Operators of substations and factories need a withdrawable medium-voltage vacuum circuit breaker for indoor metal-clad cubicles. It switches one three-phase feeder and clears its short circuits. Staff rack it between a test and a service position with the door closed, and take it out for maintenance. The room is dusty, reaches 40 °C and sometimes sees condensation.

A supply failure must not stop staff from closing or opening the breaker by hand. Wrong handling must be blocked mechanically: racking while closed, closing between positions, earthing outside the test position, and unplugging the control lead in service. IEC 62271-100 and -200 apply. It is a middle-priced product, and 1500 are needed a year.

| Target or limit | Value |
|---|---|
| Rating | 12 kV, 50 Hz, 1250 A |
| Insulation | 42 kV for 1 min, 75 kV impulse |
| Air between bare live metal and other phases or earth, outside the poles | at least 120 mm |
| Short circuit | 31.5 kA for 4 s, 80 kA peak |
| Heat | at most 250 W |
| Cubicle's six fixed studs | 49 mm round, 210 mm pitch, rows 280 and 555 mm above the rail, entering 15 to 25 mm |
| Racking | 200 mm against 1500 N, at most 25 turns of a 12 mm square crank |
| Crank forced against a jam | 25 N m without damage |
| Cubicle's front frame | takes a beam 652 mm wide and two latches 5 x 20 mm, 680 mm over their tips |
| Earthing switch's bar | 50 to 64 mm above the floor, moves in from 323 to 309 mm off the middle |
| Control supply | 220 V AC or DC, 58-pin plug |
| Ready to close again | within 15 s |
| Life | 10,000 operations |
| Height, depth | at most 720, 750 mm |
| Mass | at most 115 kg |

**Design reasoning**

## What the cubicle fixes

Stud positions, racking travel and front frame are given. Three load cases size the structure:

- 80 kA in neighbouring poles: 2×10⁻⁷ × 80,000² / 0.21 m × 0.275 m = 1.7 kN sideways on a pole.
- Contact force: about 3.1 kN a pole, to keep the contacts shut at that peak.
- A forced crank: 25 N m on the racking screw.

The lower studs also settle the layout. A pole needs about 140 mm of insulation between its lower terminal and the deck, which, with the truck underneath, leaves 64 mm inside the housing below the deck. Rockers fit there; a spring drive does not. The housing is therefore stepped: a low deck for the poles, and a tall box in front for the drive.

## Choices that shape the breaker

| Question | Chosen | Rejected, and why |
|---|---|---|
| Poles | interrupter cast into epoxy | Open interrupter: its 89 mm metal ends stand 121 mm apart, so any clamp wider than 90 mm breaks the air limit. Damp dust would settle on 150 mm of bare ceramic. |
| Drive | spring, charged by motor or hand | Magnetic actuator: closing takes about 58 J at once, which a dead supply cannot give. |
| Racking | two-start screw, 10 mm lead | Single-start screw, 4 mm lead: 50 turns. |

## Carrying 1250 A

Each arm is a 50/41 mm copper tube with 30 sprung fingers, whose mouth is 1 mm under the stud's size. The smallest full section is the flexible link under the moving contact, 40 x 10 mm: 1250 / 400 = 3.1 A/mm². It is made of 0.05 mm foils, so that it follows the stroke. At 31.5 kA it carries 79 A/mm², and 4 s of that heat it by roughly 200 K.

The contacts are 62 mm copper-chromium discs with spiral slots, which drive the arc round the rim. The fixed disc is of the other hand, so that the petals lie over each other.

## Energy for one closing

The contact springs take 3 × 2.7 kN × 3.7 mm = 30 J, and the opening spring 675 N × 42 mm = 28 J. The closing spring stores (520 + 2790) / 2 × 50 mm = 83 J; the rest covers friction and motion.

The charged crank stops 10° past dead centre. There the spring's line passes only 4 mm from the shaft's axis and turns it with 2790 N × 4 mm = 11 N m, so the closing pawl props 350 N at its 32 mm radius. A coil or a finger can release that. Just past dead centre a pin lifts the driving pawl off its ratchet, and the motor can coast without straining the latch.

## One shaft, three contacts

The cam pushes an idler, and a link turns the main shaft by 40°. Toggles and rockers lift the spring sleeves under the three insulating rods by 12.7 mm: the rods rise 9 mm and close the gap, and the last 3.7 mm compress the contact springs.

Closed, each pole's pair of toggle links carries 3070 × 74 / 87 = 2.6 kN, but its line passes only 6 mm from the shaft's axis. All three load the shaft with 46 N m. They also push it upward. Held only at its ends and by the trip pawl, the 25 mm shaft would rise about 2 mm in the middle and use up nearly half of that pole's 3.7 mm of spring compression, so two bronze saddles hold it down there.

An oil damper meets the shaft's lever only after the contacts have parted, and brakes the rest of the stroke.

## Racking and its locks

The screw turns in a beam latched to the cubicle and pushes the truck in by a bronze nut. At 1500 N the crank needs about 6 N m. Forced with 25 N m, the screw gives about 6.4 kN, and the beam reaches 330 MPa with a rib on each flange.

Each wrong action meets a piece of metal:

- **Racking while closed:** the middle rocker presses a plate into the path of a block that travels with the screw.
- **Closing between positions:** a feeler on a guide rod sets a hook over the closing pawl.
- **Earthing outside the test position:** a catch bars the slider that the cubicle's bar must push in. Once in, the slider bars racking.
- **Unplugging in service:** a lug swings the cubicle's lever over the plug.
- **Cranking while unlatched:** a latch that is not out bars flats on the screw's collar.

## Materials and making at 1500 a year

| Pieces | Material | Process and what it asks |
|---|---|---|
| Housing, tray, guards | S235, DC01 sheet | laser and press brake, no dedicated dies; bend reliefs |
| Main shaft's levers, links, beam ribs | S355 plate | laser; flat outlines |
| Pole bodies, insulating rods | epoxy | pressure gelation; draft, and anchoring grooves or knobs on inserts |
| Sheds inside the poles | silicone | moulded apart and bonded in, as the pole's core could not draw ribs |
| Fingers, 270,000 a year | copper, silvered | stamped |
| Cam, pawls, pins | 16MnCr5 | machined, hardened |
| Lead screw, guide rods | C45 | turned |
| Nut, saddles | CuSn12 | milled |
| Facia | ABS | injection moulded |

Gearmotor, chain, rolling bearings, damper, switches, buttons, blocking magnet, plug and conduit are bought.

## Order of assembly

1. Braze the interrupters, cast the poles, then fit links, inner sheds and rods from below.
2. Weld the housing's core and bore the cam shaft's seats through its open sides. Then add the side plates and bore the main shaft's seats.
3. Fit shafts, pawls, motor and chain. Hook both large springs on slack and draw them to length with their screws.
4. Bolt on the poles and pin their rods to the rockers.
5. Build the truck, set its lock collar at the test position's stop, and bolt it underneath.
6. Add arms, guards, wiring, buttons and cover.

## Check against the brief

The model that follows still lacks three changes named below, to the earth strip's joint with the sill, the blocking magnet and the closing button; each of them holds up the breaker's release.

| Target | Verdict |
|---|---|
| 12 kV, 42 and 75 kV | To be tested, also with dust and condensation |
| 120 mm of air | Met: bare fingers of neighbouring phases, spread on their studs, stand 210 − 83 = 127 mm apart, and over 140 mm from the breaker's earthed steel |
| 31.5 kA, 80 kA | Missed where the earth strip joins the sill, the rest to be tested, the earth strip together with the cubicle's earth contact. The strip is 80 x 4 mm: 27,000 / 320 = 84 A/mm², which heat it by roughly 200 K in four seconds; 40 x 4 mm would carry 27 kA for only one. Two bolts share the current, so that each takes no more heat in four seconds than a single one in one. The weak place is the sill's 3 mm steel, which overheats where the current spreads into it: between its edge and an opening, only about 100 mm lead away from the bolts. 27,000 / 300 = 90 A/mm² heat steel, with eight times copper's resistance, by far over 1000 K in four seconds. The copper must reach further along the sill, with more bolts, so that the current enters over some 250 mm: 36 A/mm², or roughly 300 K. How that fits beside the sill's openings has to be worked out |
| 1250 A, 250 W | To be tested, with the temperatures that follow in a room at 40 °C; an estimated 45 µΩ a pole gives 3 × 45 µΩ × 1250² = 211 W |
| Studs | Met: 210 mm pitch, rows at 280 and 555 mm; the fingers touch from about 8 mm behind their mouth, and the arm's end lies 36 mm behind it, so that 15 to 25 mm of entry fit |
| Racking | Met: 200 mm in 20 turns |
| Forced crank | To be tested; the beam has only 330 of 355 MPa |
| Front frame | Met: 652 mm, 680 mm over the latches |
| Earthing bar | Met: the shoe starts at 323 mm and travels 14 mm |
| Supply, plug | Met: 220 V, 58 pins |
| Closing and opening by hand without supply | Missed for closing: the spring can be charged by hand, but the blocking magnet shares the trip coil's supply, and without it bars the closing pawl. Opening by button works. The magnet must move to the truck and there bar racking in, but not out, until the plug feeds it, and its contact in the closing circuit be bridged; a place where it withstands the forced crank is still to be found |
| Wrong handling blocked | To be tested in the cubicle: each of the four actions has its lock, but the one on the plug needs the cubicle's lever |
| Ready in 15 s | Met at the motor's rated speed: 190° / 21.7° a second = 8.8 s; by hand, 29 turns |
| 10,000 operations | To be tested |
| Height, depth | Met: 648 mm; under 680 mm with the conduit |
| Mass | Met by estimate: the pieces add up to about 102 kg; to be weighed |
| Middle price | Not costed |
| IEC 62271-100 and -200 | Not shown: the type tests are still to be done, those of -200 in the cubicle |

One weak spot I do not accept: a closing button held through a whole recharge closes the breaker again, even onto a fault. Its rod must slip off the pawl after each closing and catch it again only once the button is let go; whether that fits between the button's bracket and the pawl is open.

I accept this weak spot:

- A trip command during closing acts only once the cam has left its roller, so the contacts touch for a moment.

These stay open, and must be settled before release:
- The hooks of the two large springs work at an estimated 900 to 1000 MPa, and may set their life. Their fatigue over 10,000 operations has to be worked out, and thicker wire chosen if it falls short.
- Inside a closed pole, the air path from the link's screw round the rod's bell to the earthed spring is only about 105 mm. The bell must reach lower, unless the impulse test shows that this path withstands 75 kV.
- The inner sheds rely on a bond that has not yet been proved under voltage. If it fails, they need another way of sealing to the pole's wall.

design.py (build123d, millimetres) builds the pieces and their assembly, and ends with product, the parts list, where each made piece names the folder of its shop programs. Its other words: bodies: what moves as one, the first standing still; joins: how the copies of a body hold; joints: a tree, each at 0 in the pose drawn; stops: copies that meet at the end of a range; loops: pins that close a linkage; couples: gears, screws, belts and cables; followers: pushed along until they touch; springs: their two ends; order: each copy with the way it comes from, and how far; show: about six seconds of the product at work; yearly: how many are made in a year; spec: the ratings, loads, sizes and flows of such a product; drives: what moves each axis; tools: tool points with their payload; unit: two parts of one bought reducer or screw; harnesses: wires and cables with their ends, holds and runs, cut to length; fills: oil, gas, sand, potting or vacuum in a vessel, not drawn. Part 1 of 7:

FILE: design.py
"""Withdrawable vacuum circuit breaker, 12 kV, 1250 A, 31.5 kA: open, spring discharged, truck in the test position."""

from math import acos, asin, atan2, ceil, cos, degrees, dist, hypot, radians, sin, sqrt, tan

from build123d import *


# The arms point to -x, the operator stands at +x, the middle pole is on the z axis. Pairs are (x, z) unless said otherwise.

# ---- Poles and arms
POLE_PITCH = 210
POLE_YS = (-POLE_PITCH, 0, POLE_PITCH)
RAIL_Z = 3  # the treads' underside; on a floor it stands on the wheel flanges
LOWER_ARM_Z = RAIL_Z + 280
UPPER_ARM_Z = LOWER_ARM_Z + 275
POLE_R, POLE_SHOULDER_Z, POLE_HEAD_R = 59, 549, 40
BAY_R, POLE_ROOM_R, CORE_DRAFT = 51, 50.5, 0.5
INNER_SHED_Z, INNER_SHED_R, INNER_SHEDS, INNER_SHED_COLLAR, INNER_SHED_T = 143, 40, 5, (8, 1.5), (3, 2)  # thick at root and tip
SKIRT_X, SEAM_W, SEAM_H, BLEND_R = -26, 1, 0.3, 3
SHED_X, SHED_R, SHED_Z, SHED_PITCH, SHEDS = -38, 57, 171, 14, 5
FOOT_X0, FOOT_X1, FOOT_HALF, FOOT_H = -83, 67, 62, 45
FOOT_BOLTS = [(x, y) for x in (-68, 52) for y in (-47, 47)]  # (x, y)
INSERT_D, INSERT_L, INSERT_THREAD, INSERT_GROOVE = 16, 28, 18, (11, 15)
PAD_L, PAD_W, PAD_T, PAD_HOLE_AT = 50, 23, 5, 16
BOSS_R, TERMINAL_X = 39, -110
TERMINAL_R, TERMINAL_NECK_R, TERMINAL_GRIP, TERMINAL_THREAD, TERMINAL_GROOVE = 22.5, 18.5, 12, 28, (12, 18)
SCREW_WELL_D, WELL_PLUG_T, LINK_PAD_L, LINK_THREAD = 25, 2.5, 28, 21
LINK_PAD_Z, LINK_PAD_END_X, LINK_SCREW_X = LOWER_ARM_Z - 8, -51, -61
FLEX_W, FLEX_T, FLEX_RISE, FLEX_SAG, FLEX_BEND, FLEX_BEND_XS = 40, 10, 13, 7, 7, (-26.5, -34, -46)
ARM_L, ARM_R, ARM_BORE_R, ARM_BASE, ARM_BASE_D, ARM_LAND, ARM_LAND_R = 158, 25, 20.5, 12, 42, (145.5, 154.5), 23.5
STUD_R = 24.5  # the cubicle's fixed contact 49
SLEEVE_R, COLLAR_R, HUB_R = 29.5, 48, 42.5
COLLAR_FROM, COLLAR_TO = 127, 169  # along the arm
TULIP_AT, FINGER_L, FINGER_T, FINGER_PAIRS = 168, 52, 2.5, 15
GARTER_R, GARTER_D, GARTERS_AT = 37.5, 7, (-20, -12, 12, 20)
GARTER_WIRE, GARTER_FREE_D = 1.2, 54
CARRIERS_AT, CARRIER_T, CARRIER_ROOT_R = (-6, 2), 2, 31

# ---- Interrupter and insulating rod
BOTTLE_Z, CUP_H, CUP_T, CUP_R, CUP_BEND, CUP_HOLE_R = 345, 10, 1.5, 44.5, 6, 18
CERAMIC_R, CERAMIC_WALL, CERAMIC_L, SHIELD_T, CUSHION_T = 46, 5, 75, 1, 2
BOTTLE_MID_Z = BOTTLE_Z + CUP_H + CERAMIC_L + SHIELD_T
BOTTLE_TOP_Z = 2 * BOTTLE_MID_Z - BOTTLE_Z
GAP, CONTACT_R, CONTACT_T, CONTACT_DISH = 9, 31, 10, (18, 1)
ARC_SLOTS, ARC_SLOT_W, ARC_SLOT = 4, 3, ((14, 0), (24, 40), (35, 70))  # (radius, angle)
STEM_R, STEM_FLAT, STEM_FLAT_L, STEM_THREAD, SPIGOT_D, SPIGOT_L = 14, 12.5, 84, 24, 12, 3
STEM_FOOT_Z, STEM_SEAT_Z = LINK_PAD_Z + FLEX_RISE, UPPER_ARM_Z - 11
WELL_PLUG_Z = STEM_SEAT_Z + TERMINAL_GRIP + 9.5
BELLOWS_D, BELLOWS_BORE, BELLOWS_L = 50, 38, 50
BELLOWS_TOP_Z = BOTTLE_Z + CUP_T + BELLOWS_L
FIXED_SHIELD_Z = BOTTLE_TOP_Z - CUP_T
GUIDE_R, GUIDE_RING_T, GUIDE_FLANGE_T, GUIDE_SCREW_R = 31, 6, 4, 25
GUIDE_Z = BOTTLE_Z - GUIDE_RING_T - GUIDE_FLANGE_T
SPRING_SEAT_Z, CONTACT_SPRING_L = 122, 62
CORE_Z, RETAINER_Z = SPRING_SEAT_Z + CONTACT_SPRING_L, 111
CORE_FLANGE, KNOB_R, KNOB_NECK_R, KNOB_L = 5, 12, 8, 20
ROD_STUD_L, ROD_STUD_IN, SOCKET_Z, SOCKET_LAND, SOCKET_THREAD, SOCKET_NECK_R, SOCKET_L = 65, 18, STEM_FOOT_Z - 32, 4, 18, 9.5, 24
ROD_TOP_Z = SOCKET_Z - SOCKET_LAND
SEAT_R, SPRING_GUIDE_R, SHANK_D, FORK_R, FORK_ROOT, WIPE_SLOT = 20, 11.5, 14, 12, 14, (6.2, 12.2)

# ---- Housing
WALL, HALF_W = 3, 294
INNER_W = HALF_W - WALL
REAR_X, SLOPE_X, BACK_X, FRONT_X = -86, 90, 140, 301
BASE_Z, DECK_Z, KNEE_Z, ROOF_Z = 53, 120, 274, 487
SLOPE = degrees(atan2(KNEE_Z - DECK_Z, BACK_X - SLOPE_X))
LIP, SIDE_LIP, FOOT_LIP, SILL_X, CORNER_RELIEF = 22, 18, 25, 178, 5
WINDOW_W, WINDOW_H, WINDOW_Z = 106, 20, 88
LIFT_HOLE, LIFT_D = (167, 451), 34
CLIP_SCREW = (196, 365)
STOP_Z, STOP_PITCH, STOP_W, STOP_T = 238, 18, 20, 14
CHEEK_Y, CHEEK_T, CHEEK_FRONT_X, CHEEK_LEG_X = 70, 3, FRONT_X - 9, SILL_X + 2
RIB_T, RIB_H, RIB_GAP = 4, 20, 56
RIB_L = INNER_W - CHEEK_Y - CHEEK_T
SHAFT_WAY_IN, LIP_NOTCH_W, LIP_NOTCH_DEPTH = (114, 58), 32, 8
TRUCK_BOLTS = [(x, y) for x in (-30, 205) for y in (-280, 280)]  # (x, y)
CHANNEL_X0, CHANNEL_X1, CHANNEL_Z, CHANNEL_H, CHANNEL_W = -135, 38, 122, 80, 18
CHANNEL_BOLT_XS, CHANNEL_BOLT_DROP = (-48, 21), 16
POST_T, POST_X0, POST_X, POST_X1, POST_Y, TOP_Z = 2, 206, 237, 289, 319, 633
POST_SCREWS = [(215, 116), (215, 414)]
SHIELD_PLATE_T, SHIELD_LIP_X, SHIELD_HEM = 1.2, 202, 10
SHIELD_BOLT_Y, SHIELD_BOLT_ZS = 306, (504, 616)
PLUG_BOLT = (85, 547)  # (y, z)
PLUG_Y, PLUG_Z, PLUG_L, PLUG_T, PLUG_H = -14, 552, 150, 48, 60
PLUG_CLIP_T, PLUG_CLIP_W, PLUG_CLIP_BEND, PLUG_CLIP_LIP, PLUG_CLIP_LEAD = 0.8, 40, 3.2, 4.5, 8
PLUG_X = POST_X + PLUG_CLIP_T + 3.3  # its back lies on the head of the clip's bolt
PLUG_LUG_Y, PLUG_LUG_W, PLUG_LUG_ZS = 277, 16, (600, 648)
ELBOW_X, ELBOW_Y, ELBOW_RISE, ELBOW_REACH = 268, -150, 32, 50
CONDUIT_R, CONDUIT_WALL, CONDUIT_PITCH, CONDUIT_BEND = 18, 1.2, 8, 38
COVER_T, FACIA_T, FACIA_HALF, FACIA_Z0, FACIA_Z1 = 1, 2.5, 185, 72, 472
FACIA_X = FRONT_X + COVER_T
COVER_SCREWS = [(y, z) for y in (-225, 225) for z in (BASE_Z + 15.5, ROOF_Z - 15.5)]  # (y, z)
FACIA_SCREWS = [(y, z) for y in (-168, 168) for z in (90, 450)]  # (y, z)

# ---- Truck
TRAY_T, TRAY_X1, TRAY_HALF, TRAY_Z0, TRAY_Z1 = 2, 275, 299, 6, 50
TRAY_FLOOR_Z = TRAY_Z0 + TRAY_T
WHEEL_XS, WHEEL_Z, TREAD_R, AXLE_L, AXLE_HEAD_R = (-65, 248), 23, 20, 20, 12
SHIPPING_T, AXLE_HEAD_H, AXLE_SOCKET = 2.5, 4, (8, 4)  # the socket: across flats, deep
AXLE_THREAD_L, WHEEL_BUSH = 14, (14, 16, 15)  # wrapped bush ISO 3547
BEAM_X1, BEAM_HALF, BEAM_H, BEAM_T, SCREW_Z = 303, 326, 40, 3, 28
RACK_TRAVEL, RACK_LEAD, SCREW_TIP_X, TAIL_D, TAIL_CONE, TAIL_GROOVE = 200, 10, -122, 18, 14, (22, 25)
SCREW_D, SCREW_PITCH, THREAD_DEPTH, THREAD_ROOT_W = 20, 5, 2.75, 1.8  # Tr20 x 10 (P5) LH, ISO 2904
NUT_L, NUT_SCREW_Y, GUIDE_ROD_Y, BLOCK_L, BLOCK_Y = 30, 43, 26, 20, 38
NUT_X = TRAY_X1 - TRAY_T - NUT_L
SILL_BOLT = (NUT_X + NUT_L / 2, -GUIDE_ROD_Y)  # (x, y)
BLOCK_X = NUT_X - RACK_TRAVEL - BLOCK_L
THREAD_X0, THREAD_X1, THREAD_RELIEF_D = BLOCK_X + BLOCK_L + 0.5, TRAY_X1 - 11.5, 13.8
THRUST_X0, THRUST_X, THRUST_D, THRUST_LAND = TRAY_X1 + 2.5, BEAM_X1 - BEAM_T - 0.1, 24, 3
LOCK_COLLAR_D, LOCK_FLATS, LOCK_FLATS_L, TIMING_X, TIMING_SCREW_L, TIMING_HOLE = 32, 19, 6, TRAY_X1 + 13.5, 8, 5
TAIL_SPIGOT_D, TAIL_SPIGOT_L, TAIL_PIN_X = 12, 30, BLOCK_X - 4
SCREW_BEARING_T, SCREW_JOURNAL_D, SCREW_COLLAR_L, SCREW_END_X, SQUARE, SQUARE_L = 12, 16, 12, 344, 12, 18
SCREW_COLLAR_X, SCREW_JOURNAL_R = BEAM_X1 + SCREW_BEARING_T + 0.3 + SCREW_COLLAR_L / 2, SCREW_JOURNAL_D / 2 - 0.04
GUIDE_ROD_D, GUIDE_ROD_THREAD, BLOCK_RAMP_Z = 12, 13, 25
INTERLOCK, INTERLOCK_H, INTERLOCK_TRAVEL, INTERLOCK_SPRING_Y, INTERLOCK_PIN = (-16, 33), 8, 14, 38, (3, 16)
INTERLOCK_SCREWS = [(INTERLOCK[0], INTERLOCK_SPRING_Y + v) for v in (12, 33)]  # (x, y)
SHOE_X, SHOE_H, SHOE_HEAD_W, SHOE_TOP_Z, SHOE_SCREW_YS = INTERLOCK[0] + 4, 12, 9, 64, (248, 264)
SLIDER_CATCH, CATCH_BLOCK, CATCH_BLOCK_THREAD = (17.5, 20.5), (15, 44, 20), 10  # the catch's axis (y, z), and the size of its block
BOLT_X, BOLT_T, BOLT_H, BOLT_TIP_Y, BOLT_TRAVEL = 282, 5, 20, 340, 15
BOLT_GUIDE_Y, BOLT_SHOULDER_Y, BOLT_TAIL_H, GUIDE_TONGUE = 130, 172, 9, 14
CRANK_LOCK_Y, CRANK_LOCK_TIP_L, CRANK_LOCK_GAP, CRANK_LOCK_PLAY = 11.5, 20, 25, 0.4  # the gap: between both tips
BEAM_RIB_W, BEAM_RIB_END_W, BEAM_RIB_L = 57, 10, 450
CATCH_Y, CATCH_RISE, CATCH_D, CATCH_COLLAR_D, CATCH_COLLAR_T, CATCH_TRAVEL, CATCH_BUSH_L = 112, 7.5, 6, 16, 4, 5, 10
CATCH_SPRING_L, SLIDER_CATCH_SEAT_X = 8, INTERLOCK[0] - 7
CATCH_BLOCK_X = SLIDER_CATCH_SEAT_X - CATCH_SPRING_L - CATCH_BLOCK[0] / 2
CATCH_SCREWS = [(CATCH_BLOCK_X, y) for y in (36.5, 49)]  # (x, y)
FEELER_X, FEELER_D, FEELER_L, DETENT_DEPTH, DETENT_FLOOR, DETENT_MOUTH = 266, 6, 30, 2.5, 3, 11
HANDLE_Y, HANDLE_SPAN, HANDLE_REACH, HANDLE_D, HANDLE_BEND, HANDLE_THREAD = 235, 90, 45, 8, 12, 10
LOCK_Y, LOCK_Z = -70, 31
LOCK_SPRING = (100, -52)  # (x, y)
LOCK_SHAFT_D, LOCK_PIVOT_D, LOCK_PIVOT_L, LOCK_THREAD, LOCK_RIB, LOCK_REACH, LOCK_PLAY = 12, 8.2, 12, 15, 22, 34, 4
LOCK_BEARING_X, LOCK_BEARING_T, LOCK_BEARING_W, LOCK_SCREW_PITCH, LOCK_SCREW_THREAD = 231, 16, 45, 28, 12
LOCK_SCREWS = [(LOCK_BEARING_X, LOCK_Y + s * LOCK_SCREW_PITCH / 2) for s in (-1, 1)]  # (x, y)
EARTH_Y, EARTH_EDGES, EARTH_T, EARTH_SCREW_XS = 124, (-20, 60), 4, (-30, 50, 130)  # the edges: from the screws' line
EARTH_RISER_X, EARTH_BOLTS, EARTH_END_X = SILL_X - 8, [(SILL_X + 12.5, EARTH_Y + v) for v in (0, 26)], SILL_X + 24.5  # the bolts: (x, y)
SWITCH_REACH, SWITCH_W, SWITCH_HALF, SWITCH_HOLES = 19, 20, 9, (10, 30)
SWITCH_TRAVEL, SWITCH_PRESS = 5, 3  # a limit switch changes over at 1.5
SWITCH_XS = (BLOCK_X + BLOCK_L / 2, BLOCK_X + BLOCK_L / 2 + RACK_TRAVEL)
SWITCH_Y = BLOCK_Y + SWITCH_REACH - SWITCH_PRESS

# ---- Mechanism
MAIN, ROCKER_PIVOT, CUP_D = (162, 176), (74, 87.5), 48
CAP_D, CAP_T = 50, 1
CAP_SEAT_D, CAP_SEAT_L, CAP_BEAD, CAP_BEAD_ZS = 32, 6, 0.4, (2, 3)
CUP_SEAT_D, CUP_GROOVE, RING_D, RING_L, RING_SCREW_AT = 40, (38, 5), 58, 15, 9.5  # the groove: across, wide
MAIN_D, JOURNAL_D, MAIN_SHOULDER_Y, MAIN_SWING = 25, 20, 257.5, 40
NEEDLE_D, NEEDLE_SEAT_D, NEEDLE_L = 26, 25.96, 16  # drawn cup needle bearing HK2016
CAM_BEARING_D, CAM_SEAT_D = 35, 34.98  # aligning needle bearing RPNA20/35
LEVER_T, LINK_T, SIDE_PLAY, PIN_D = 8, 4, 0.5, 10
TOGGLE_R, TOGGLE_ANGLE, TOGGLE_L, ROCKER_ARM, ROCKER_HUB_R, ROCKER_EYE_R, ROCKER_SLOT_W = 33, -44, 63, 87, 17, 14, PIN_D + 0.1
DRIVE_R, DRIVE_ANGLE = 55, MAIN_SWING / 2
IDLER, CAM, PAWL, MOTOR, AUX = (162, 330), (214, 385), (210, 236), (245, 106), (186, 330)
ROLLER_R, CAM_RISE, QUICK_RISE_END, QUICK_LIFT, CHARGED = 14, (195, 330), 240, 18, 190
ROLLER_W, CAGE_D, CAGE_RACE_D = 8.8, 13, 12.98  # needle cage K10x13x9
CAM_SHAFT_YS, CAM_WAY_IN_Z, BOSS_Y, BOSS_D, CROSS_ROD_D = (-98, 110), 340, 64, 45, 14
HUB_D, CAM_HUB_L, CAM_HUB_FILLET = 32, 22, 1
FLYWHEEL_R, FLYWHEEL_T, FLYWHEEL_L, FLYWHEEL_HOLE_D, FLYWHEEL_HOLE_AT = 63, 12, 30, 30, 35
CAM_PIN_Y, FLYWHEEL_PIN_Y, CRANK_PIN_Y, FLAG_PIN_Y = -13, 20.5, -89.5, -53  # cross pins
CRANK_R, CRANK_SEAT_D, CLOSING_SPRING_Y, CLOSING_HOOK_Z, SILL_LUG_Z = 25, 18, -130, 77, 72
OPENING_HOOK_Z, OPENING_EYE_D, YOKE_T, YOKE_H, YOKE_PITCH, EYE_SINK, HOOK_SHIFT = 457, 8, 10, 11, 64, 1.5, 0.5
STOP_ROLLER_AT, PAWL_Y, PAWL_T = 32, 50, 10
TRACK_ROLLER_R, TRACK_ROLLER_H, TRACK_STUD_L, TRACK_THREAD = 9.5, 12, 20, 10  # track roller KRV19
ROLLER_SEAT_Y = PAWL_Y - TRACK_ROLLER_H / 2
PAWL_BEARING_D, PAWL_SEAT_D = 14, 13.97  # full complement drawn cup needle bearing HN1010
TRIP_SWING, RELEASE_SWING, LATCH_BITE, LATCH_GAP = 14, 6, 5, 1
PAWL_TAIL, PAWL_EAR, PAWL_TAB, PAWL_EYE_D, PAWL_NOSE, NOSE_R, ANCHOR_X = 32, 58, 9.5, 5, 48, 7, 280
PAWL_STOP, PAWL_STOP_D, PAWL_ARM = (PAWL[0] + 32, PAWL[1] - 9), 8, ((0, 4, 9), (PAWL_NOSE, 0, 5))
BUTTON_STROKE, TRIP_PUSH, BUTTON_HOLE, BUTTON_CLEAR_D = 7, 9, 22.5, 33  # the push: degrees of the trip pawl
BUTTON_SEAT_X, BUTTON_BRACKET_T, BUTTON_BRACKET_H, BUTTON_SCREW_X, BUTTON_SCREW_PITCH = 295, 2, 34, 280, 20
MAGNET_AT, MAGNET_GAP, MAGNET_D, MAGNET_L, MAGNET_LEAD_AT, MAGNET_NECK, MAGNET_BOLT_D, MAGNET_STROKE = 32, 0.4, 25, 44, 36, (12, 14), 8, 7  # the neck: thread, length
COIL_Z, COIL_H, COIL_L, COIL_WALL, COIL_SCREWS, COIL_STROKE = 218, 100, 40, 2.5, ((-13, -16), (-13, -50)), 8
PLUNGER_D, PLUNGER_OUT, COIL_CORE_L, COIL_FLANGE, COIL_TUBE_D, POLE_CONE = 14, 16, 48, (20, 2), 15, (11, 60)
BOBBIN_D, BOBBIN_L, BOBBIN_BARREL_D, WINDING_D, WINDING_L, WRAP_T, STRIKER_D, STRIKER_GRIP = 33.6, 91, 18, 33.2, 87, 0.2, 5, 8
BOBBIN_Z, BOBBIN_PLAY = COIL_WALL - COIL_H + BOBBIN_L / 2, COIL_H - 2 * COIL_WALL - BOBBIN_L  # its middle, from the frame's top
BLOCKER, BLOCKER_FOOT_R, BLOCKER_SPRING_XS, BLOCKING_PIN_L, SENSING_AT = (236, SILL_LUG_Z), 5, (208, 284), 40, 56
CHAIN_PITCH, CHAIN_ROLLER_D, CHAIN_Y, PINION_TEETH, WHEEL_TEETH = 9.525, 6.35, 84, 13, 36  # roller chain 06B
RATCHET_Y, RATCHET_T, RATCHET_R, RATCHET_DEPTH, RATCHET_TEETH, RATCHET_PIN_R, SPROCKET_BUSH = 94, 6, 28, 3.5, 30, 18, (20, 23, 15)  # wrapped bush ISO 3547
DRIVER_R, DRIVER_T, DRIVER_HUB_R, DRIVER_SEAT_D, DRIVER_EAR_X, NECK_PIN = 40, 12, 17, PIN_D - 0.03, 22, (3, 14, 11.8)
DRIVER_Y = RATCHET_Y + (RATCHET_T + DRIVER_T) / 2 + 0.3
HOOK_T, HOOK_BORE, HOOK_ANGLE, HOOK_POST, HOOK_TAIL, HOOK_TAIL_R, LIFTER = 5, PIN_D + 0.05, 228, (35, 233), (62.5, 155), 4, (66, -14)  # pairs: (radius, angle) about the cam shaft
GEARBOX_Y, GEARBOX_W, GEARBOX_L, GEARBOX_H = 102, 50, 80, 104
WORM_D, WORM_L, WORM_WHEEL_D, WORM_WHEEL_W = 20, 30, 50, 14  # at the pitch circles: 1 start to 20 teeth of module 2.5
GEARBOX_SCREWS = [(MOTOR[0] + x, GEARBOX_Y + y) for x in (-30, 14) for y in (8, 42)]  # (x, y)
SHORT_LEVER_R, SHORT_NOSE_R, DAMPER_Y, DAMPER_BRACKET_Z = 51, 12, 259, 232
DAMPER_D, DAMPER_L, DAMPER_STROKE, DAMPER_SPARE, DAMPER_OUT, DAMPER_ROD = 20, 88, 19, 1, 6.5, (6, 44)
SADDLE_SCREWS = [(MAIN[0] + x, MAIN[1] + 31) for x in (-12, 12)]
ANCHOR_D, ANCHOR_POST_L, ANCHOR_EYE_AT, ANCHOR_EYE_D, HANGER_L, HANGER_T, HANGER_EYE_D, LEVER_EAR = 10, 20, 17, 2.2, 23, 15, 12, 18
AUX_Y, AUX_SCREW_PITCH = 193, 36
BOARD_Y, BOARD_Z, BOARD_W, BOARD_H, BOARD_T, STANDOFF_L = 195, 420, 140, 90, 1.6, 12
BOARD_HOLES = [(u * (BOARD_W / 2 - 6), v * (BOARD_H / 2 - 6)) for u in (-1, 1) for v in (-1, 1)]
GUARD_T, GUARD_MARGIN, GUARD_FLAP, GUARD_TOP_Z = 1.5, 3, 72, ROOF_Z - 7
FLAG_X, FLAG_Z, FLAG_SCREWS_AT, FLAG_WINDOW_Z, CHARGE_WINDOW_Y = 293, 225, (35, 45), 256, -37
FLAG_HUB_R, LOBE_R, LOBE_RAMP = 13.2, 40, 30
COUNTER_Z, COUNTER_SCREW_Y, COUNTER_STROKE, COUNTER_PRESS = 156, 19, 7, 5  # it counts at 3

# ---- Wiring
LOOM, LOOM_R, GROMMET_HOLE, TIE_BRACKET_T, TIE_BRACKET_YS = (273, 440), 9.5, 28, 2, (-104, 20, 125, 215)
BRANCH_Y, BRANCH_DROP = 172, 50
TIE_MOUNT_H, EARTH_STUD, EARTH_STUD_L, RING_TAG_T = 4.5, (CLIP_SCREW[0], 300), 16, 1
AUX_WAFERS, AUX_PITCH, AUX_FRONT, AUX_TERMINALS = 8, 9, 25, {"3": 24, "4": 8, "2": -8, "1": -24}  # 3 and 4 make, 1 and 2 break
COIL_LEAD_AT, SWITCH_LEAD_AT, MOTOR_AXIS, MOTOR_L = 4.5, 34, (MOTOR[0] + 4, MOTOR[1] - 6), 100
MOTOR_LEADS, LEAD_BUSH, BRUSH_CAP_L = (MOTOR_AXIS[0], MOTOR_AXIS[1] + 21), 2, 22
TRUCK_SOCKET_Y = 33  # from the board's middle


# ================================================================ Geometry helpers

X, Y, Z = Vector(1, 0, 0), Vector(0, 1, 0), Vector(0, 0, 1)
CUT = Mode.SUBTRACT


def polar(r, angle, about=(0, 0)):
    return about[0] + r * cos(radians(angle)), about[1] + r * sin(radians(angle))


def bearing_of(a, b):
    return degrees(atan2(b[1] - a[1], b[0] - a[0]))


def from_pivot(point, pivot):
    return point[0] - pivot[0], point[1] - pivot[1]


def knuckle(a, ra, b, rb):
    """The point ra from a and rb from b, to the right of the line from a to b."""
    d = dist(a, b)
    return polar(ra, bearing_of(a, b) - degrees(acos((ra * ra + d * d - rb * rb) / (2 * ra * d))), a)


def on_slope(z, inward=0.0, along=0.0):
    """From the sloping wall's outside at height z: so far into the housing, and so far up the slope."""
    return polar(along, SLOPE, polar(inward, SLOPE - 90, (SLOPE_X + (z - DECK_Z) / tan(radians(SLOPE)), z)))


def xy(z=0.0):
    return Plane.XY.offset(z)


def xz(y=0.0):
    return Plane.XZ.offset(-y)


def yz(x=0.0):
    return Plane.YZ.offset(x)


def outline(points, plane=Plane.XY):
    """A sketch through corners (u, v), or (u, v, radius) where they are round."""
    corners = []
    for before, here, after in zip(points[-1:] + points[:-1], points, points[1:] + points[:1]):
        p, r = Vector(*here[:2]), here[2] if len(here) > 2 else 0
        a, b = (Vector(*before[:2]) - p).normalized(), (Vector(*after[:2]) - p).normalized()
        half = radians(a.get_angle(b)) / 2
        corners.append([p + a * (r / tan(half)), p + (a + b).normalized() * (r / sin(half) - r), p + b * (r / tan(half))] if r else [p])
    with BuildSketch(plane) as sketch:
        with BuildLine():
            for corner, following in zip(corners, corners[1:] + corners[:1]):
                if len(corner) == 3:
                    ThreePointArc(*corner)
                if (corner[-1] - following[0]).length > 1e-6:
                    Line(corner[-1], following[0])
        make_face()
    return sketch.sketch


def folded(points, t, plane, r=None):
    """The section of a bent sheet: one face runs through the points, the metal lies to its left, the inner radius is r or t."""
    r = r or t
    ways = [bearing_of(a, b) for a, b in zip(points, points[1:])]
    near, far = [], []
    for p, into, out in zip(points, ways[:1] + ways, ways + ways[-1:]):
        turn = (out - into + 180) % 360 - 180
        near.append((*p, 0 if not turn else r + t if turn > 0 else r))
        far.append((*polar(t / cos(radians(turn / 2)), into + turn / 2 + 90, p), 0 if not turn else r if turn > 0 else r + t))
    return outline(near + far[::-1], plane)


def lever(*arms, plane=Plane.XY):
    """A sketch of arms, each the band round two circles (u, v, radius)."""
    with BuildSketch(plane) as sketch:
        for a, b in arms:
            way, spread = bearing_of(a, b), degrees(acos((a[2] - b[2]) / dist(a[:2], b[:2])))
            with BuildLine():
                back = ThreePointArc(*(polar(a[2], way + k, a) for k in (spread, 180, -spread)))
                front = ThreePointArc(*(polar(b[2], way + k, b) for k in (-spread, 0, spread)))
                Line(back @ 1, front @ 0)
                Line(front @ 1, back @ 0)
            make_face()
    return sketch.sketch


def circles(places, d, plane=Plane.XY):
    with BuildSketch(plane) as sketch:
        with Locations(*places):
            Circle(d / 2)
    return sketch.sketch


def windows(places, w, h, r=0.0, plane=Plane.XY):
    """Rectangles about the places; with r half the narrow side they are slots."""
    with BuildSketch(plane) as sketch:
        with Locations(*places):
            if 2 * r == min(w, h):
                SlotOverall(max(w, h), 2 * r, rotation=90 * (h > w))
            elif r:
                RectangleRounded(w, h, r)
            else:
                Rectangle(w, h)
    return sketch.sketch


def hexagon(flats, plane=Plane.XY):
    return outline([polar(flats / sqrt(3), 60 * k) for k in range(6)], plane)


def section(points):
    """Half the section of a round piece about z: corners (radius, z)."""
    return outline(points, Plane.XZ)


def ring(outer_d, inner_d, length):
    with BuildPart() as part:
        extrude(circles(ORIGIN, outer_d), length, dir=Z)
        Hole(inner_d / 2)
    return part.part


def bush(outer_d, inner_d, length):
    with BuildPart() as part:
        add(ring(outer_d, inner_d, length))
        chamfer(part.edges().filter_by(GeomType.CIRCLE), 0.5)
    return part.part


COARSE = {4: 0.7, 5: 0.8, 6: 1, 8: 1.25, 10: 1.5, 12: 1.75, 16: 2}
TAP_DRILL = {4: 3.3, 5: 4.2, 6: 5, 8: 6.8, 10: 8.5, 12: 10.2, 16: 14}


def drilled_end(d, z, way):
    """Corners of a section where a blind hole ends in the drill's point."""
    return [(d / 2, z), (0, z + way * d / 2 * tan(radians(20)))]


def tap_hole(d, depth, z=0.0, way=1):
    """Corners of a section from the mouth of a blind thread at z to the axis; it is drilled three pitches deeper."""
    return [(d / 2, z), (d / 2, z + way * depth), (TAP_DRILL[d] / 2, z + way * depth)] + drilled_end(TAP_DRILL[d], z + way * (depth + 3 * COARSE[d]), way)


def inside_corners(plate):
    """The edges along z at which a plate's outline turns inward."""
    def hollow(edge):
        one, other = (face.normal_at(edge @ 0.5) for face in plate.faces() if edge in face.edges())
        return one.dot(other) < 0.99 and plate.is_inside(edge @ 0.5 + (one - other).normalized() * 0.1)

    return plate.edges().filter_by(Axis.Z).filter_by(hollow)


def coil_room(spring):
    return ring(spring["outer"], spring["outer"] - 2 * spring["wire"], spring["fitted_length"])


ORIGIN = [(0, 0)]

# ---- Places that follow from the sizes
DECK_CORNER = on_slope(DECK_Z, WALL, -WALL * tan(radians(SLOPE / 2)))  # on the wrapper's inside
KNEE = on_slope(KNEE_Z, WALL, WALL * tan(radians(45 - SLOPE / 2)))
TOGGLE_PIN = polar(TOGGLE_R, TOGGLE_ANGLE, MAIN)
ROCKER_PIN = knuckle(ROCKER_PIVOT, ROCKER_ARM, TOGGLE_PIN, TOGGLE_L)
ROCKER_TILT = bearing_of(ROCKER_PIVOT, ROCKER_PIN)
ROCKER_SHUT = bearing_of(ROCKER_PIVOT, knuckle(ROCKER_PIVOT, ROCKER_ARM, polar(TOGGLE_R, TOGGLE_ANGLE - MAIN_SWING, MAIN), TOGGLE_L))
ROD_PIN = (0, ROCKER_PIVOT[1] - ROCKER_PIVOT[0] * tan(radians(ROCKER_TILT)))
STROKE = ROCKER_PIVOT[0] * (tan(radians(ROCKER_TILT)) - tan(radians(ROCKER_SHUT)))  # gap and wipe
DRIVE_PIN, ROLLER_PIN = polar(DRIVE_R, DRIVE_ANGLE, MAIN), polar(DRIVE_R, DRIVE_ANGLE, IDLER)
DRIVE_LINK_L = IDLER[1] - MAIN[1]
LINK_Y = LEVER_T / 2 + SIDE_PLAY + LINK_T / 2
IDLER_Y = LINK_Y + LINK_T + SIDE_PLAY
LINK_GRIP, ROLLER_GRIP = 2 * LINK_Y + LINK_T, 2 * IDLER_Y + LINK_T
TAIL_NOSE_R = 10
TAIL_NOSE = on_slope(STOP_Z, WALL + STOP_T + TAIL_NOSE_R)
SHORT_NOSE = polar(SHORT_LEVER_R, DRIVE_ANGLE, MAIN)
PROP_ANGLE = bearing_of(PAWL, CAM) + degrees(asin(STOP_ROLLER_AT / dist(PAWL, CAM)))  # the closing pawl lies on the roller's tangent
PROP_L = sqrt(dist(PAWL, CAM) ** 2 - STOP_ROLLER_AT**2) - TRACK_ROLLER_R
FEELER_Z = SCREW_Z + GUIDE_ROD_D / 2 - DETENT_DEPTH
PAWL_HOOK, LEVER_HOOK = polar(PAWL_TAB, 0, polar(PAWL_EAR, 90 + TRIP_SWING, PAWL)), polar(LEVER_EAR, 90, DRIVE_PIN)
ANCHOR = (ANCHOR_X, PAWL_HOOK[1])
CRANK_PIN = polar(CRANK_R, -90, CAM)
HOOK_PIVOT, HOOK_PIN, LIFTER_PIN, DRIVER_EAR = polar(DRIVER_R, 180, CAM), polar(*HOOK_POST, CAM), polar(*LIFTER, CAM), (DRIVER_EAR_X, polar(*HOOK_POST)[1])
YOKE_SCREWS = [(LEVER_HOOK[0] + s * YOKE_PITCH / 2, -POLE_PITCH) for s in (-1, 1)]  # (x, y)
COIL_X, BUTTON_Z = PAWL[0] + PAWL_NOSE, PAWL[1] + PAWL_TAIL
BUTTON_SCREWS = [(BUTTON_SCREW_X, BUTTON_Z + s * BUTTON_SCREW_PITCH / 2) for s in (-1, 1)]
PAWL_BACK = bearing_of(*PAWL_ARM) - degrees(asin((PAWL_ARM[0][2] - PAWL_ARM[1][2]) / dist(PAWL_ARM[0][:2], PAWL_ARM[1][:2])))  # the way of its arm's upper edge
MAGNET = polar(MAGNET_AT, PAWL_BACK, polar(PAWL_ARM[0][2] + MAGNET_GAP + MAGNET_BOLT_D / 2, PAWL_BACK + 90, (PAWL[0], PAWL[1] + PAWL_ARM[0][1])))
CHARGE_SWITCH_Z = CAM[1] + LOBE_R - SWITCH_PRESS + SWITCH_REACH
HAND_SHAFT = (GEARBOX_Y + GEARBOX_W / 2, MOTOR[1] + (WORM_D + WORM_WHEEL_D) / 2)  # (y, z)


# ================================================================ Standard parts

HEX_FLATS = {4: 7, 5: 8, 6: 10, 8: 13, 10: 16, 12: 18, 20: 24, 22: 27, 40: 46}
HEX_HEAD = {4: 2.8, 5: 3.5, 6: 4, 8: 5.3, 10: 6.4}
NUT_H, THIN_NUT_H = {4: 3.2, 6: 5.2, 8: 6.8, 10: 8.4, 12: 10.8, 20: 6, 22: 5, 40: 6}, 6  # the thin one is M12
WELD_NUT, WELD_NUT_HOLE, WELD_NUT_PILOT = {5: (10, 4), 6: (11, 5), 8: (14, 6.5), 10: (17, 8)}, {5: 7, 6: 8, 8: 10.5, 10: 12.5}, 0.7  # DIN 929
CLINCH_HOLE, THICK_WASHER = 5.4, (21, 8.4, 4)  # of a self-clinching nut M4; DIN 7349 M8
CAP_HEAD = {4: 7, 6: 10, 8: 13, 10: 16, 16: 24}
PAN_HEAD = {4: (8, 3.1), 5: (9.5, 3.7)}
WASHER = {5: (5.3, 10, 1), 6: (6.4, 12, 1.6), 8: (8.4, 16, 1.6), 10: (10.5, 20, 2), 12: (13, 24, 2.5)}
CONICAL_WASHER = {10: (10.5, 23, 2.5), 12: (13, 29, 3), 16: (17, 39, 4)}
WASHER_T = {d: sizes[2] for d, sizes in WASHER.items()}
E_CLIP = {4: (9, 0.7), 5: (11, 0.7), 8: (16, 1), 12: (23, 1.3)}


def shank(d, length):
    return section([(0, 0), (0, -length), (d / 2 - 0.5, -length), (d / 2, 0.5 - length), (d / 2, 0)])


def make_hex_bolt(d, length):
    flats, high = HEX_FLATS[d], HEX_HEAD[d]
    with BuildPart() as part:
        extrude(hexagon(flats), high, dir=Z)
        revolve(section([(0.48 * flats, high), (0.68 * flats, high - 0.12 * flats), (0.68 * flats, high)]), mode=CUT)
        revolve(shank(d, length))
    return part.part


def make_recessed_bolt(d, length):
    """Hexagon head with a cross recess."""
    bolt = make_hex_bolt(d, length)
    with BuildPart() as part:
        add(bolt)
        for plane in (xz(), yz()):
            extrude(outline([(-0.42 * d, HEX_HEAD[d]), (-0.15 * d, 0.2 * d), (0.15 * d, 0.2 * d), (0.42 * d, HEX_HEAD[d])], plane), 0.09 * d, both=True, mode=CUT)
    return part.part


def make_cap_screw(d, length):
    with BuildPart() as part:
        revolve(section([(0, 0), (CAP_HEAD[d] / 2, 0), (CAP_HEAD[d] / 2, 0.9 * d), (CAP_HEAD[d] / 2 - 0.1 * d, d), (0, d)]))
        revolve(shank(d, length))
        extrude(hexagon(0.8 * d, xy(d)), 0.55 * d, dir=-Z, mode=CUT)
    return part.part


def make_pan_screw(d, length):
    across, high = PAN_HEAD[d]
    with BuildPart() as part:
        revolve(section([(0, 0), (across / 2, 0), (across / 2, high, 0.55 * high), (0, high)]))
        revolve(shank(d, length))
        for w, h in ((d, 0.2 * d), (0.2 * d, d)):
            extrude(windows(ORIGIN, w, h, plane=xy(high)), 0.55 * high, dir=-Z, mode=CUT)
    return part.part


def make_button_screw(d, length):
    with BuildPart() as part:
        revolve(section([(0, 0), (0.875 * d, 0), (0.875 * d, 0.55 * d, 0.45 * d), (0, 0.55 * d)]))
        revolve(shank(d, length))
        extrude(hexagon(2 * d / 3, xy(0.55 * d)), 0.35 * d, dir=-Z, mode=CUT)
    return part.part


def make_countersunk_screw(d, length):
    with BuildPart() as part:
        revolve(section([(0, 0), (1.12 * d, 0), (0, -1.12 * d)]))
        revolve(shank(d, length))
        extrude(hexagon(0.625 * d), 0.4 * d, dir=-Z, mode=CUT)
    return part.part


def make_set_screw(d, length):
    with BuildPart() as part:
        revolve(shank(d, length))
        extrude(hexagon(d / 2), 0.4 * d, dir=-Z, mode=CUT)
    return part.part


def make_stud(d, length):
    with BuildPart() as part:
        revolve(shank(d, length))
        chamfer(part.edges().sort_by(Axis.Z)[-1], 0.5)
    return part.part


EYE_BOLT_L, EYE_BOLT_THREAD = 60, 45


def make_eye_bolt():
    """DIN 444 M12; the middle of the eye is the origin."""
    with BuildPart() as part:
        revolve(outline([(6, -7, 2), (12.5, -7, 0.5), (12.5, 7, 0.5), (6, 7, 2)]), Axis.Y)
        revolve(Pos(0, 0, -8) * shank(12, EYE_BOLT_L - 8))
    return part.part


def make_nut(d, high=None):
    with BuildPart() as part:
        extrude(hexagon(HEX_FLATS[d]), high or NUT_H[d], dir=Z)
        Hole(d / 2)
    return part.part


def make_weld_nut(d):
    flats, high = WELD_NUT[d]
    with BuildPart() as part:
        extrude(hexagon(flats), high - WELD_NUT_PILOT, dir=Z)
        extrude(circles(ORIGIN, WELD_NUT_HOLE[d] - 0.1), WELD_NUT_PILOT, dir=-Z)
        Hole(d / 2)
    return part.part


def make_clinch_nut():
    with BuildPart() as part:
        revolve(section([(2, -0.9), (CLINCH_HOLE / 2, -0.9), (CLINCH_HOLE / 2, 0), (3.95, 0), (3.95, 2), (2, 2)]))
    return part.part


def make_thick_washer():
    return ring(*THICK_WASHER)


def make_washer(d):
    bore, across, thick = WASHER[d]
    return ring(across, bore, thick)


def make_conical_washer(d):
    """DIN 6796, pressed flat."""
    bore, across, thick = CONICAL_WASHER[d]
    return ring(across, bore, thick)


def make_e_clip(groove):
    across, thick = E_CLIP[groove]
    with BuildPart() as part:
        add(ring(across, groove, thick))
        extrude(windows([(across / 2, 0)], across, 0.8 * groove), thick, dir=Z, mode=CUT)
    return part.part


def clip_groove(r, groove_d, z):
    """Corners of a shaft's section, from the groove of an E-clip at z to the end."""
    far = z + E_CLIP[groove_d][1] + 0.05
    return [(r, z), (groove_d / 2, z), (groove_d / 2, far), (r, far), (r, far + 1.5), (r - 0.5, far + 2), (0, far + 2)]


def make_dowel(d, length):
    with BuildPart() as part:
        extrude(circles(ORIGIN, d), length, dir=Z)
        chamfer(part.edges().filter_by(GeomType.CIRCLE), 0.5)
    return part.part


# ================================================================ Housing, guards and control lead


def make_wrapper():
    """Apron, pole deck, slope, back wall and roof, bent from one sheet."""
    line = [(FRONT_X, ROOF_Z - LIP), (FRONT_X, ROOF_Z), (BACK_X, ROOF_Z), (BACK_X, KNEE_Z), (SLOPE_X, DECK_Z), (REAR_X, DECK_Z), (REAR_X, BASE_Z)]
    stop_x, stop_z = on_slope(STOP_Z)
    inward = Vector(sin(radians(SLOPE)), 0, -cos(radians(SLOPE)))
    slope = Plane((stop_x, 0, stop_z), x_dir=Y, z_dir=inward)
    with BuildPart() as part:
        extrude(folded(line, WALL, xz()), HALF_W, both=True)
        extrude(windows([(y, WINDOW_Z) for y in POLE_YS], WINDOW_W, WINDOW_H, 1, yz(REAR_X)), WALL, dir=X, mode=CUT)
        extrude(windows([(s * POLE_PITCH, 424) for s in (-1, 1)], 13, 18, 6.5, yz(BACK_X)), WALL, dir=X, mode=CUT)
        extrude(circles([(y, s * STOP_PITCH / 2) for y in POLE_YS for s in (-1, 1)], 9, slope), WALL, dir=inward, mode=CUT)
        # Openings for the rods and their cooling air, pole bolts, standoffs, cover screws, tension screws and the elbow (gland hole M40)
        extrude(windows([(SKIRT_X / 2, y) for y in POLE_YS], 94, 74, 30, xy(DECK_Z)), WALL, dir=-Z, mode=CUT)
        extrude(circles([(x, y + v) for y in POLE_YS for x, v in FOOT_BOLTS], 11, xy(DECK_Z)), WALL, dir=-Z, mode=CUT)
        extrude(circles([(BOARD_Y + u, BOARD_Z + v) for u, v in BOARD_HOLES], 7.1, yz(BACK_X)), WALL, dir=X, mode=CUT)
        extrude(circles(COVER_SCREWS[1::2], WELD_NUT_HOLE[5], yz(FRONT_X)), WALL, dir=-X, mode=CUT)
        extrude(circles(YOKE_SCREWS, 6.6, xy(ROOF_Z)), WALL, dir=-Z, mode=CUT)
        extrude(circles([(ELBOW_X, ELBOW_Y)], 40.4, xy(ROOF_Z)), WALL, dir=-Z, mode=CUT)
    return part.part


def make_left_side_plate():
    bend_x, bend_z = FRONT_X - 2 * WALL, BASE_Z + 2 * WALL
    lip_z0, lip_z1, relief_x = BASE_Z + LIP + WALL, ROOF_Z - LIP - WALL, SILL_X - WALL
    corners = [(REAR_X + WALL, bend_z), (relief_x, bend_z), (relief_x, bend_z + 2), (SILL_X, bend_z + 2), (SILL_X, BASE_Z + WALL), (bend_x, BASE_Z + WALL),
               (bend_x, ROOF_Z - WALL), (BACK_X + WALL + CORNER_RELIEF, ROOF_Z - WALL), (BACK_X + WALL, ROOF_Z - WALL - CORNER_RELIEF),
               (*KNEE, 2 * WALL), (*DECK_CORNER, 2 * WALL), (REAR_X + WALL, DECK_Z - WALL, WALL)]
    holes = [(LIFT_D, [LIFT_HOLE]), (CUP_D + 0.4, [MAIN]), (16, [ROCKER_PIVOT]), (5, [(186, 236), (208, 467), (208, 477)]), (5.5, [CLIP_SCREW]),
             (WELD_NUT_HOLE[6], POST_SCREWS), (WELD_NUT_HOLE[8], [(x, CHANNEL_Z - CHANNEL_BOLT_DROP) for x in CHANNEL_BOLT_XS])]
    with BuildPart() as part:
        extrude(outline(corners, xz(-HALF_W)), WALL, dir=Y)
        extrude(folded([(-HALF_W, bend_z + 1), (-HALF_W, BASE_Z), (FOOT_LIP - HALF_W, BASE_Z)], WALL, yz(relief_x)), relief_x - REAR_X - WALL, dir=-X)
        extrude(folded([(bend_x - 1, -HALF_W), (FRONT_X, -HALF_W), (FRONT_X, SIDE_LIP - HALF_W)], WALL, xy(lip_z0)), lip_z1 - lip_z0, dir=Z)
        for d, places in holes:
            extrude(circles(places, d, xz(-HALF_W)), WALL, dir=Y, mode=CUT)
        extrude(circles(TRUCK_BOLTS[:1], WELD_NUT_HOLE[8], xy(BASE_Z)), WALL, dir=Z, mode=CUT)
        # The main shaft's end passes this notch on its way in
        extrude(windows([(SHAFT_WAY_IN[0], FOOT_LIP - HALF_W)], LIP_NOTCH_W, 2 * LIP_NOTCH_DEPTH, 3, xy(BASE_Z)), WALL, dir=Z, mode=CUT)
    return part.part


def make_right_side_plate():
    left = make_left_side_plate()
    with BuildPart() as part:
        mirror(left, Plane.XZ)
    return part.part


def make_sill():
    with BuildPart() as part:
        extrude(folded([(SILL_X, BASE_Z), (FRONT_X, BASE_Z), (FRONT_X, BASE_Z + LIP)], WALL, xz()), HALF_W, both=True)
        for d, places in ((WELD_NUT_HOLE[8], TRUCK_BOLTS[2:]), (WELD_NUT_HOLE[10], EARTH_BOLTS), (22, [(CAM[0], CLOSING_SPRING_Y)]), (9, [SILL_BOLT]),
                          (6.6, GEARBOX_SCREWS + LOCK_SCREWS), (7.1, list(zip(BLOCKER_SPRING_XS, BLOCKER_YS)))):
            extrude(circles(places, d, xy(BASE_Z)), WALL, dir=Z, mode=CUT)
        extrude(circles(COVER_SCREWS[::2], WELD_NUT_HOLE[5], yz(FRONT_X)), WALL, dir=-X, mode=CUT)
        # Openings to the truck, for its feeler, its switches' wires and for greasing
        extrude(circles([(FEELER_X, GUIDE_ROD_Y)], 2 * FEELER_D, xy(BASE_Z)), WALL, dir=Z, mode=CUT)
        for middle, w, h in (((273, -175), 32, 180), ((214, -213), 52, 104), ((214, -15), 48, 50), ((238, 215), 96, 104)):
            extrude(windows([middle], w, h, 10, xy(BASE_Z)), WALL, dir=Z, mode=CUT)
    return part.part


def make_bearing_cup():
    """Carries an end of the main shaft. It is pressed in up to its flange, a set screw stands in its groove, and it is greased through the cap's seat"""
    length, seat, mouth, end = HALF_W - MAIN_SHOULDER_Y - 0.5, CUP_SEAT_D / 2 + 0.025, CAP_SEAT_D / 2, WALL + RING_L
    floor, (near, far) = CUP_GROOVE[0] / 2, (WALL + RING_SCREW_AT + s * CUP_GROOVE[1] / 2 for s in (-1, 1))
    with BuildPart() as part:
        revolve(section([(mouth + 0.5, 0), (CUP_D / 2 - 0.5, 0), (CUP_D / 2, 0.5), (CUP_D / 2, WALL), (seat, WALL), (seat, near), (floor, near), (floor, far), (seat, far), (seat, end),
                         (seat - 0.5, end + 2), (18, end + 2), (18, length), (NEEDLE_SEAT_D / 2, length), (NEEDLE_SEAT_D / 2, length - NEEDLE_L), (11, length - NEEDLE_L),
                         (11, CAP_SEAT_L), (mouth + CAP_BEAD, CAP_SEAT_L), (mouth + CAP_BEAD, CAP_BEAD_ZS[1]), (mouth, CAP_BEAD_ZS[0]), (mouth, 0.5)]))
    return part.part


def make_bearing_cap():
    """The bead on its skirt snaps behind the cup's mouth."""
    r, skirt = CAP_SEAT_D / 2, CAP_SEAT_L - 0.5
    with BuildPart() as part:
        revolve(section([(0, -CAP_T), (CAP_D / 2, -CAP_T, 0.8), (CAP_D / 2, 0), (r, 0), (r, CAP_BEAD_ZS[0]), (r + CAP_BEAD, CAP_BEAD_ZS[1]), (r - CAP_BEAD, skirt), (r - 1.2, skirt),
                         (r - 1.2, 0), (0, 0)]))
    return part.part

def make_shutter_channel():
    """Web on z = 0; its flanges end in horns that catch the shutter rollers."""
    half, horn_x, horn_h, horn_w = CHANNEL_H / 2, CHANNEL_X0 - 6, 14, CHANNEL_W - 2 * WALL
    with BuildPart() as part:
        extrude(folded([(-half, CHANNEL_W), (-half, 0), (half, 0), (half, CHANNEL_W)], WALL, yz(CHANNEL_X0)), CHANNEL_X1 - CHANNEL_X0, dir=X)
        with BuildPart(mode=Mode.PRIVATE) as horn:
            extrude(folded([(horn_x, half + horn_h), (horn_x, half - WALL), (CHANNEL_X0 + 1, half - WALL)], WALL, xy(2 * WALL)), horn_w, dir=Z)
            fillet(horn.edges().filter_by(Axis.X).group_by(Axis.Y)[-1], 5)
        add(horn.part)
        mirror(horn.part, Plane.XZ)
        with Locations([(x, s * CHANNEL_BOLT_DROP) for x in CHANNEL_BOLT_XS for s in (-1, 1)]):
            Hole(4.5)
    return part.part


def make_left_post():
    """Z-section that carries the shield and closes the gap to the cubicle's wall."""
    foot_z, flange_top, skirt_z, step = BASE_Z + 4, ROOF_Z - 11, BASE_Z + 30, 8
    line = [(POST_X0, -HALF_W - POST_T), (POST_X, -HALF_W - POST_T), (POST_X, -POST_Y), (POST_X1, -POST_Y)]
    with BuildPart() as part:
        extrude(folded(line, POST_T, xy(foot_z)), TOP_Z - foot_z, dir=Z)
        above_flange = [(POST_X0, flange_top - 18), (POST_X0 + 18, flange_top), (POST_X1, flange_top), (POST_X1, TOP_Z), (POST_X0, TOP_Z)]
        extrude(outline(above_flange, xz(-HALF_W)), 2 * POST_T, dir=-Y, mode=CUT)
        extrude(outline([(POST_X0, foot_z), (POST_X0 + 15, foot_z), (POST_X0, foot_z + 15)], xz(-HALF_W)), POST_T, dir=-Y, mode=CUT)
        extrude(outline([(POST_X, foot_z), (POST_X1, foot_z), (POST_X1, skirt_z), (POST_X, skirt_z)], xz(-POST_Y)), 2 * POST_T, dir=Y, mode=CUT)
        extrude(outline([(POST_X + 11, TOP_Z), (POST_X + 17, TOP_Z - step), (POST_X1, TOP_Z - step), (POST_X1, TOP_Z)], xz(-POST_Y)), POST_T, dir=Y, mode=CUT)
        extrude(circles(POST_SCREWS, 6.6, xz(-HALF_W)), POST_T, dir=-Y, mode=CUT)
        extrude(circles([(-SHIELD_BOLT_Y, z) for z in SHIELD_BOLT_ZS], 6.6, yz(POST_X)), POST_T, dir=X, mode=CUT)
    return part.part


def make_right_post():
    """As the truck leaves the test position, its lug swings the cubicle's lever over the control plug, which then can't be pulled"""
    left, (foot, top), root = make_left_post(), PLUG_LUG_ZS, HALF_W + 2 * POST_T
    near, far = (PLUG_LUG_Y + s * PLUG_LUG_W / 2 for s in (-1, 1))
    with BuildPart() as part:
        mirror(left, Plane.XZ)
        extrude(outline([(root, foot), (near, foot, 8), (near, top, 4), (far, top, 4), (far, TOP_Z, 3), (root, TOP_Z)], yz(POST_X)), POST_T, dir=X)
    return part.part


def make_shield():
    """The edge of its lip is hemmed."""
    t, hem_x = SHIELD_PLATE_T, SHIELD_LIP_X + SHIELD_HEM
    with BuildPart() as part:
        extrude(folded([(POST_X, ROOF_Z + 1), (POST_X, TOP_Z), (hem_x, TOP_Z)], t, xz()), POST_Y - POST_T, both=True)
        extrude(folded([(hem_x, TOP_Z), (SHIELD_LIP_X, TOP_Z), (SHIELD_LIP_X, TOP_Z - 3 * t), (hem_x, TOP_Z - 3 * t)], t, xz(), t / 2), POST_Y - POST_T, both=True)
        places = [(s * SHIELD_BOLT_Y, z) for s in (-1, 1) for z in SHIELD_BOLT_ZS] + [PLUG_BOLT]
        extrude(circles(places, 6.6, yz(POST_X)), SHIELD_PLATE_T, dir=-X, mode=CUT)
    return part.part


def make_plug_clip():
    """Parks the control plug on the shield; both lips have ramps of 45 degrees, so that a hand pushes it in and pulls it out"""
    half, front = PLUG_H / 2, PLUG_X + PLUG_T - POST_X
    jaw = [(PLUG_CLIP_T, half), (front, half), (front + PLUG_CLIP_LIP, half - PLUG_CLIP_LIP), (front + PLUG_CLIP_LIP + PLUG_CLIP_LEAD, half - PLUG_CLIP_LIP + PLUG_CLIP_LEAD)]
    with BuildPart() as part:
        extrude(folded([(x, -z) for x, z in jaw[::-1]] + jaw, PLUG_CLIP_T, xz(), PLUG_CLIP_BEND), PLUG_CLIP_W / 2, both=True)
        extrude(circles([(0, PLUG_BOLT[1] - PLUG_Z)], 6.6, yz()), PLUG_CLIP_T, dir=X, mode=CUT)
    return part.part


def make_control_plug():
    """Hood of the 58-pin plug with its locking lever and conduit neck; its back is on x = 0"""
    with BuildPart() as part:
        extrude(windows([(PLUG_L / 2, 0)], PLUG_L, PLUG_H, 5, yz()), PLUG_T, dir=X)
        extrude(windows([(PLUG_T / 2, PLUG_L / 2)], PLUG_T - 8, PLUG_L - 16, 3, xy(PLUG_H / 2)), 14, dir=-Z, mode=CUT)
        sockets = [(PLUG_T / 2 + 9 * (row - 1.5), PLUG_L / 2 + 8.5 * (k - (count - 1) / 2)) for row, count in enumerate((14, 15, 15, 14)) for k in range(count)]
        extrude(circles(sockets, 4, xy(16)), 8, dir=-Z, mode=CUT)
        extrude(circles([(PLUG_T / 2, 0)], 44, xz()), 24, dir=-Y)
        extrude(circles([(PLUG_T / 2, 0)], 2 * CONDUIT_R, xz(-24)), 16, dir=Y, mode=CUT)
        extrude(lever(((75, -6, 17), (122, 20, 7)), ((75, -6, 12), (52, 16, 6)), plane=yz(PLUG_T)), 3, dir=X)
        extrude(circles([(75, -6)], 12, yz(PLUG_T)), 6, dir=X)
    return part.part


def make_conduit_elbow():
    """M40 x 1.5 down through the roof; the conduit leaves toward -y"""
    with BuildPart() as part:
        with BuildLine(Plane.YZ) as way:
            FilletPolyline((0, 0), (0, ELBOW_RISE), (-ELBOW_REACH, ELBOW_RISE), radius=24)
        sweep(circles(ORIGIN, 43), way.wire())
        extrude(hexagon(HEX_FLATS[40]), 6, dir=Z)
        extrude(circles(ORIGIN, 40), 12, dir=-Z)
        sweep(circles(ORIGIN, 29), way.wire(), mode=CUT)
        extrude(circles(ORIGIN, 29), 12, dir=-Z, mode=CUT)
        extrude(circles([(0, ELBOW_RISE)], 2 * CONDUIT_R, xz(-ELBOW_REACH)), 16, dir=Y, mode=CUT)
    return part.part
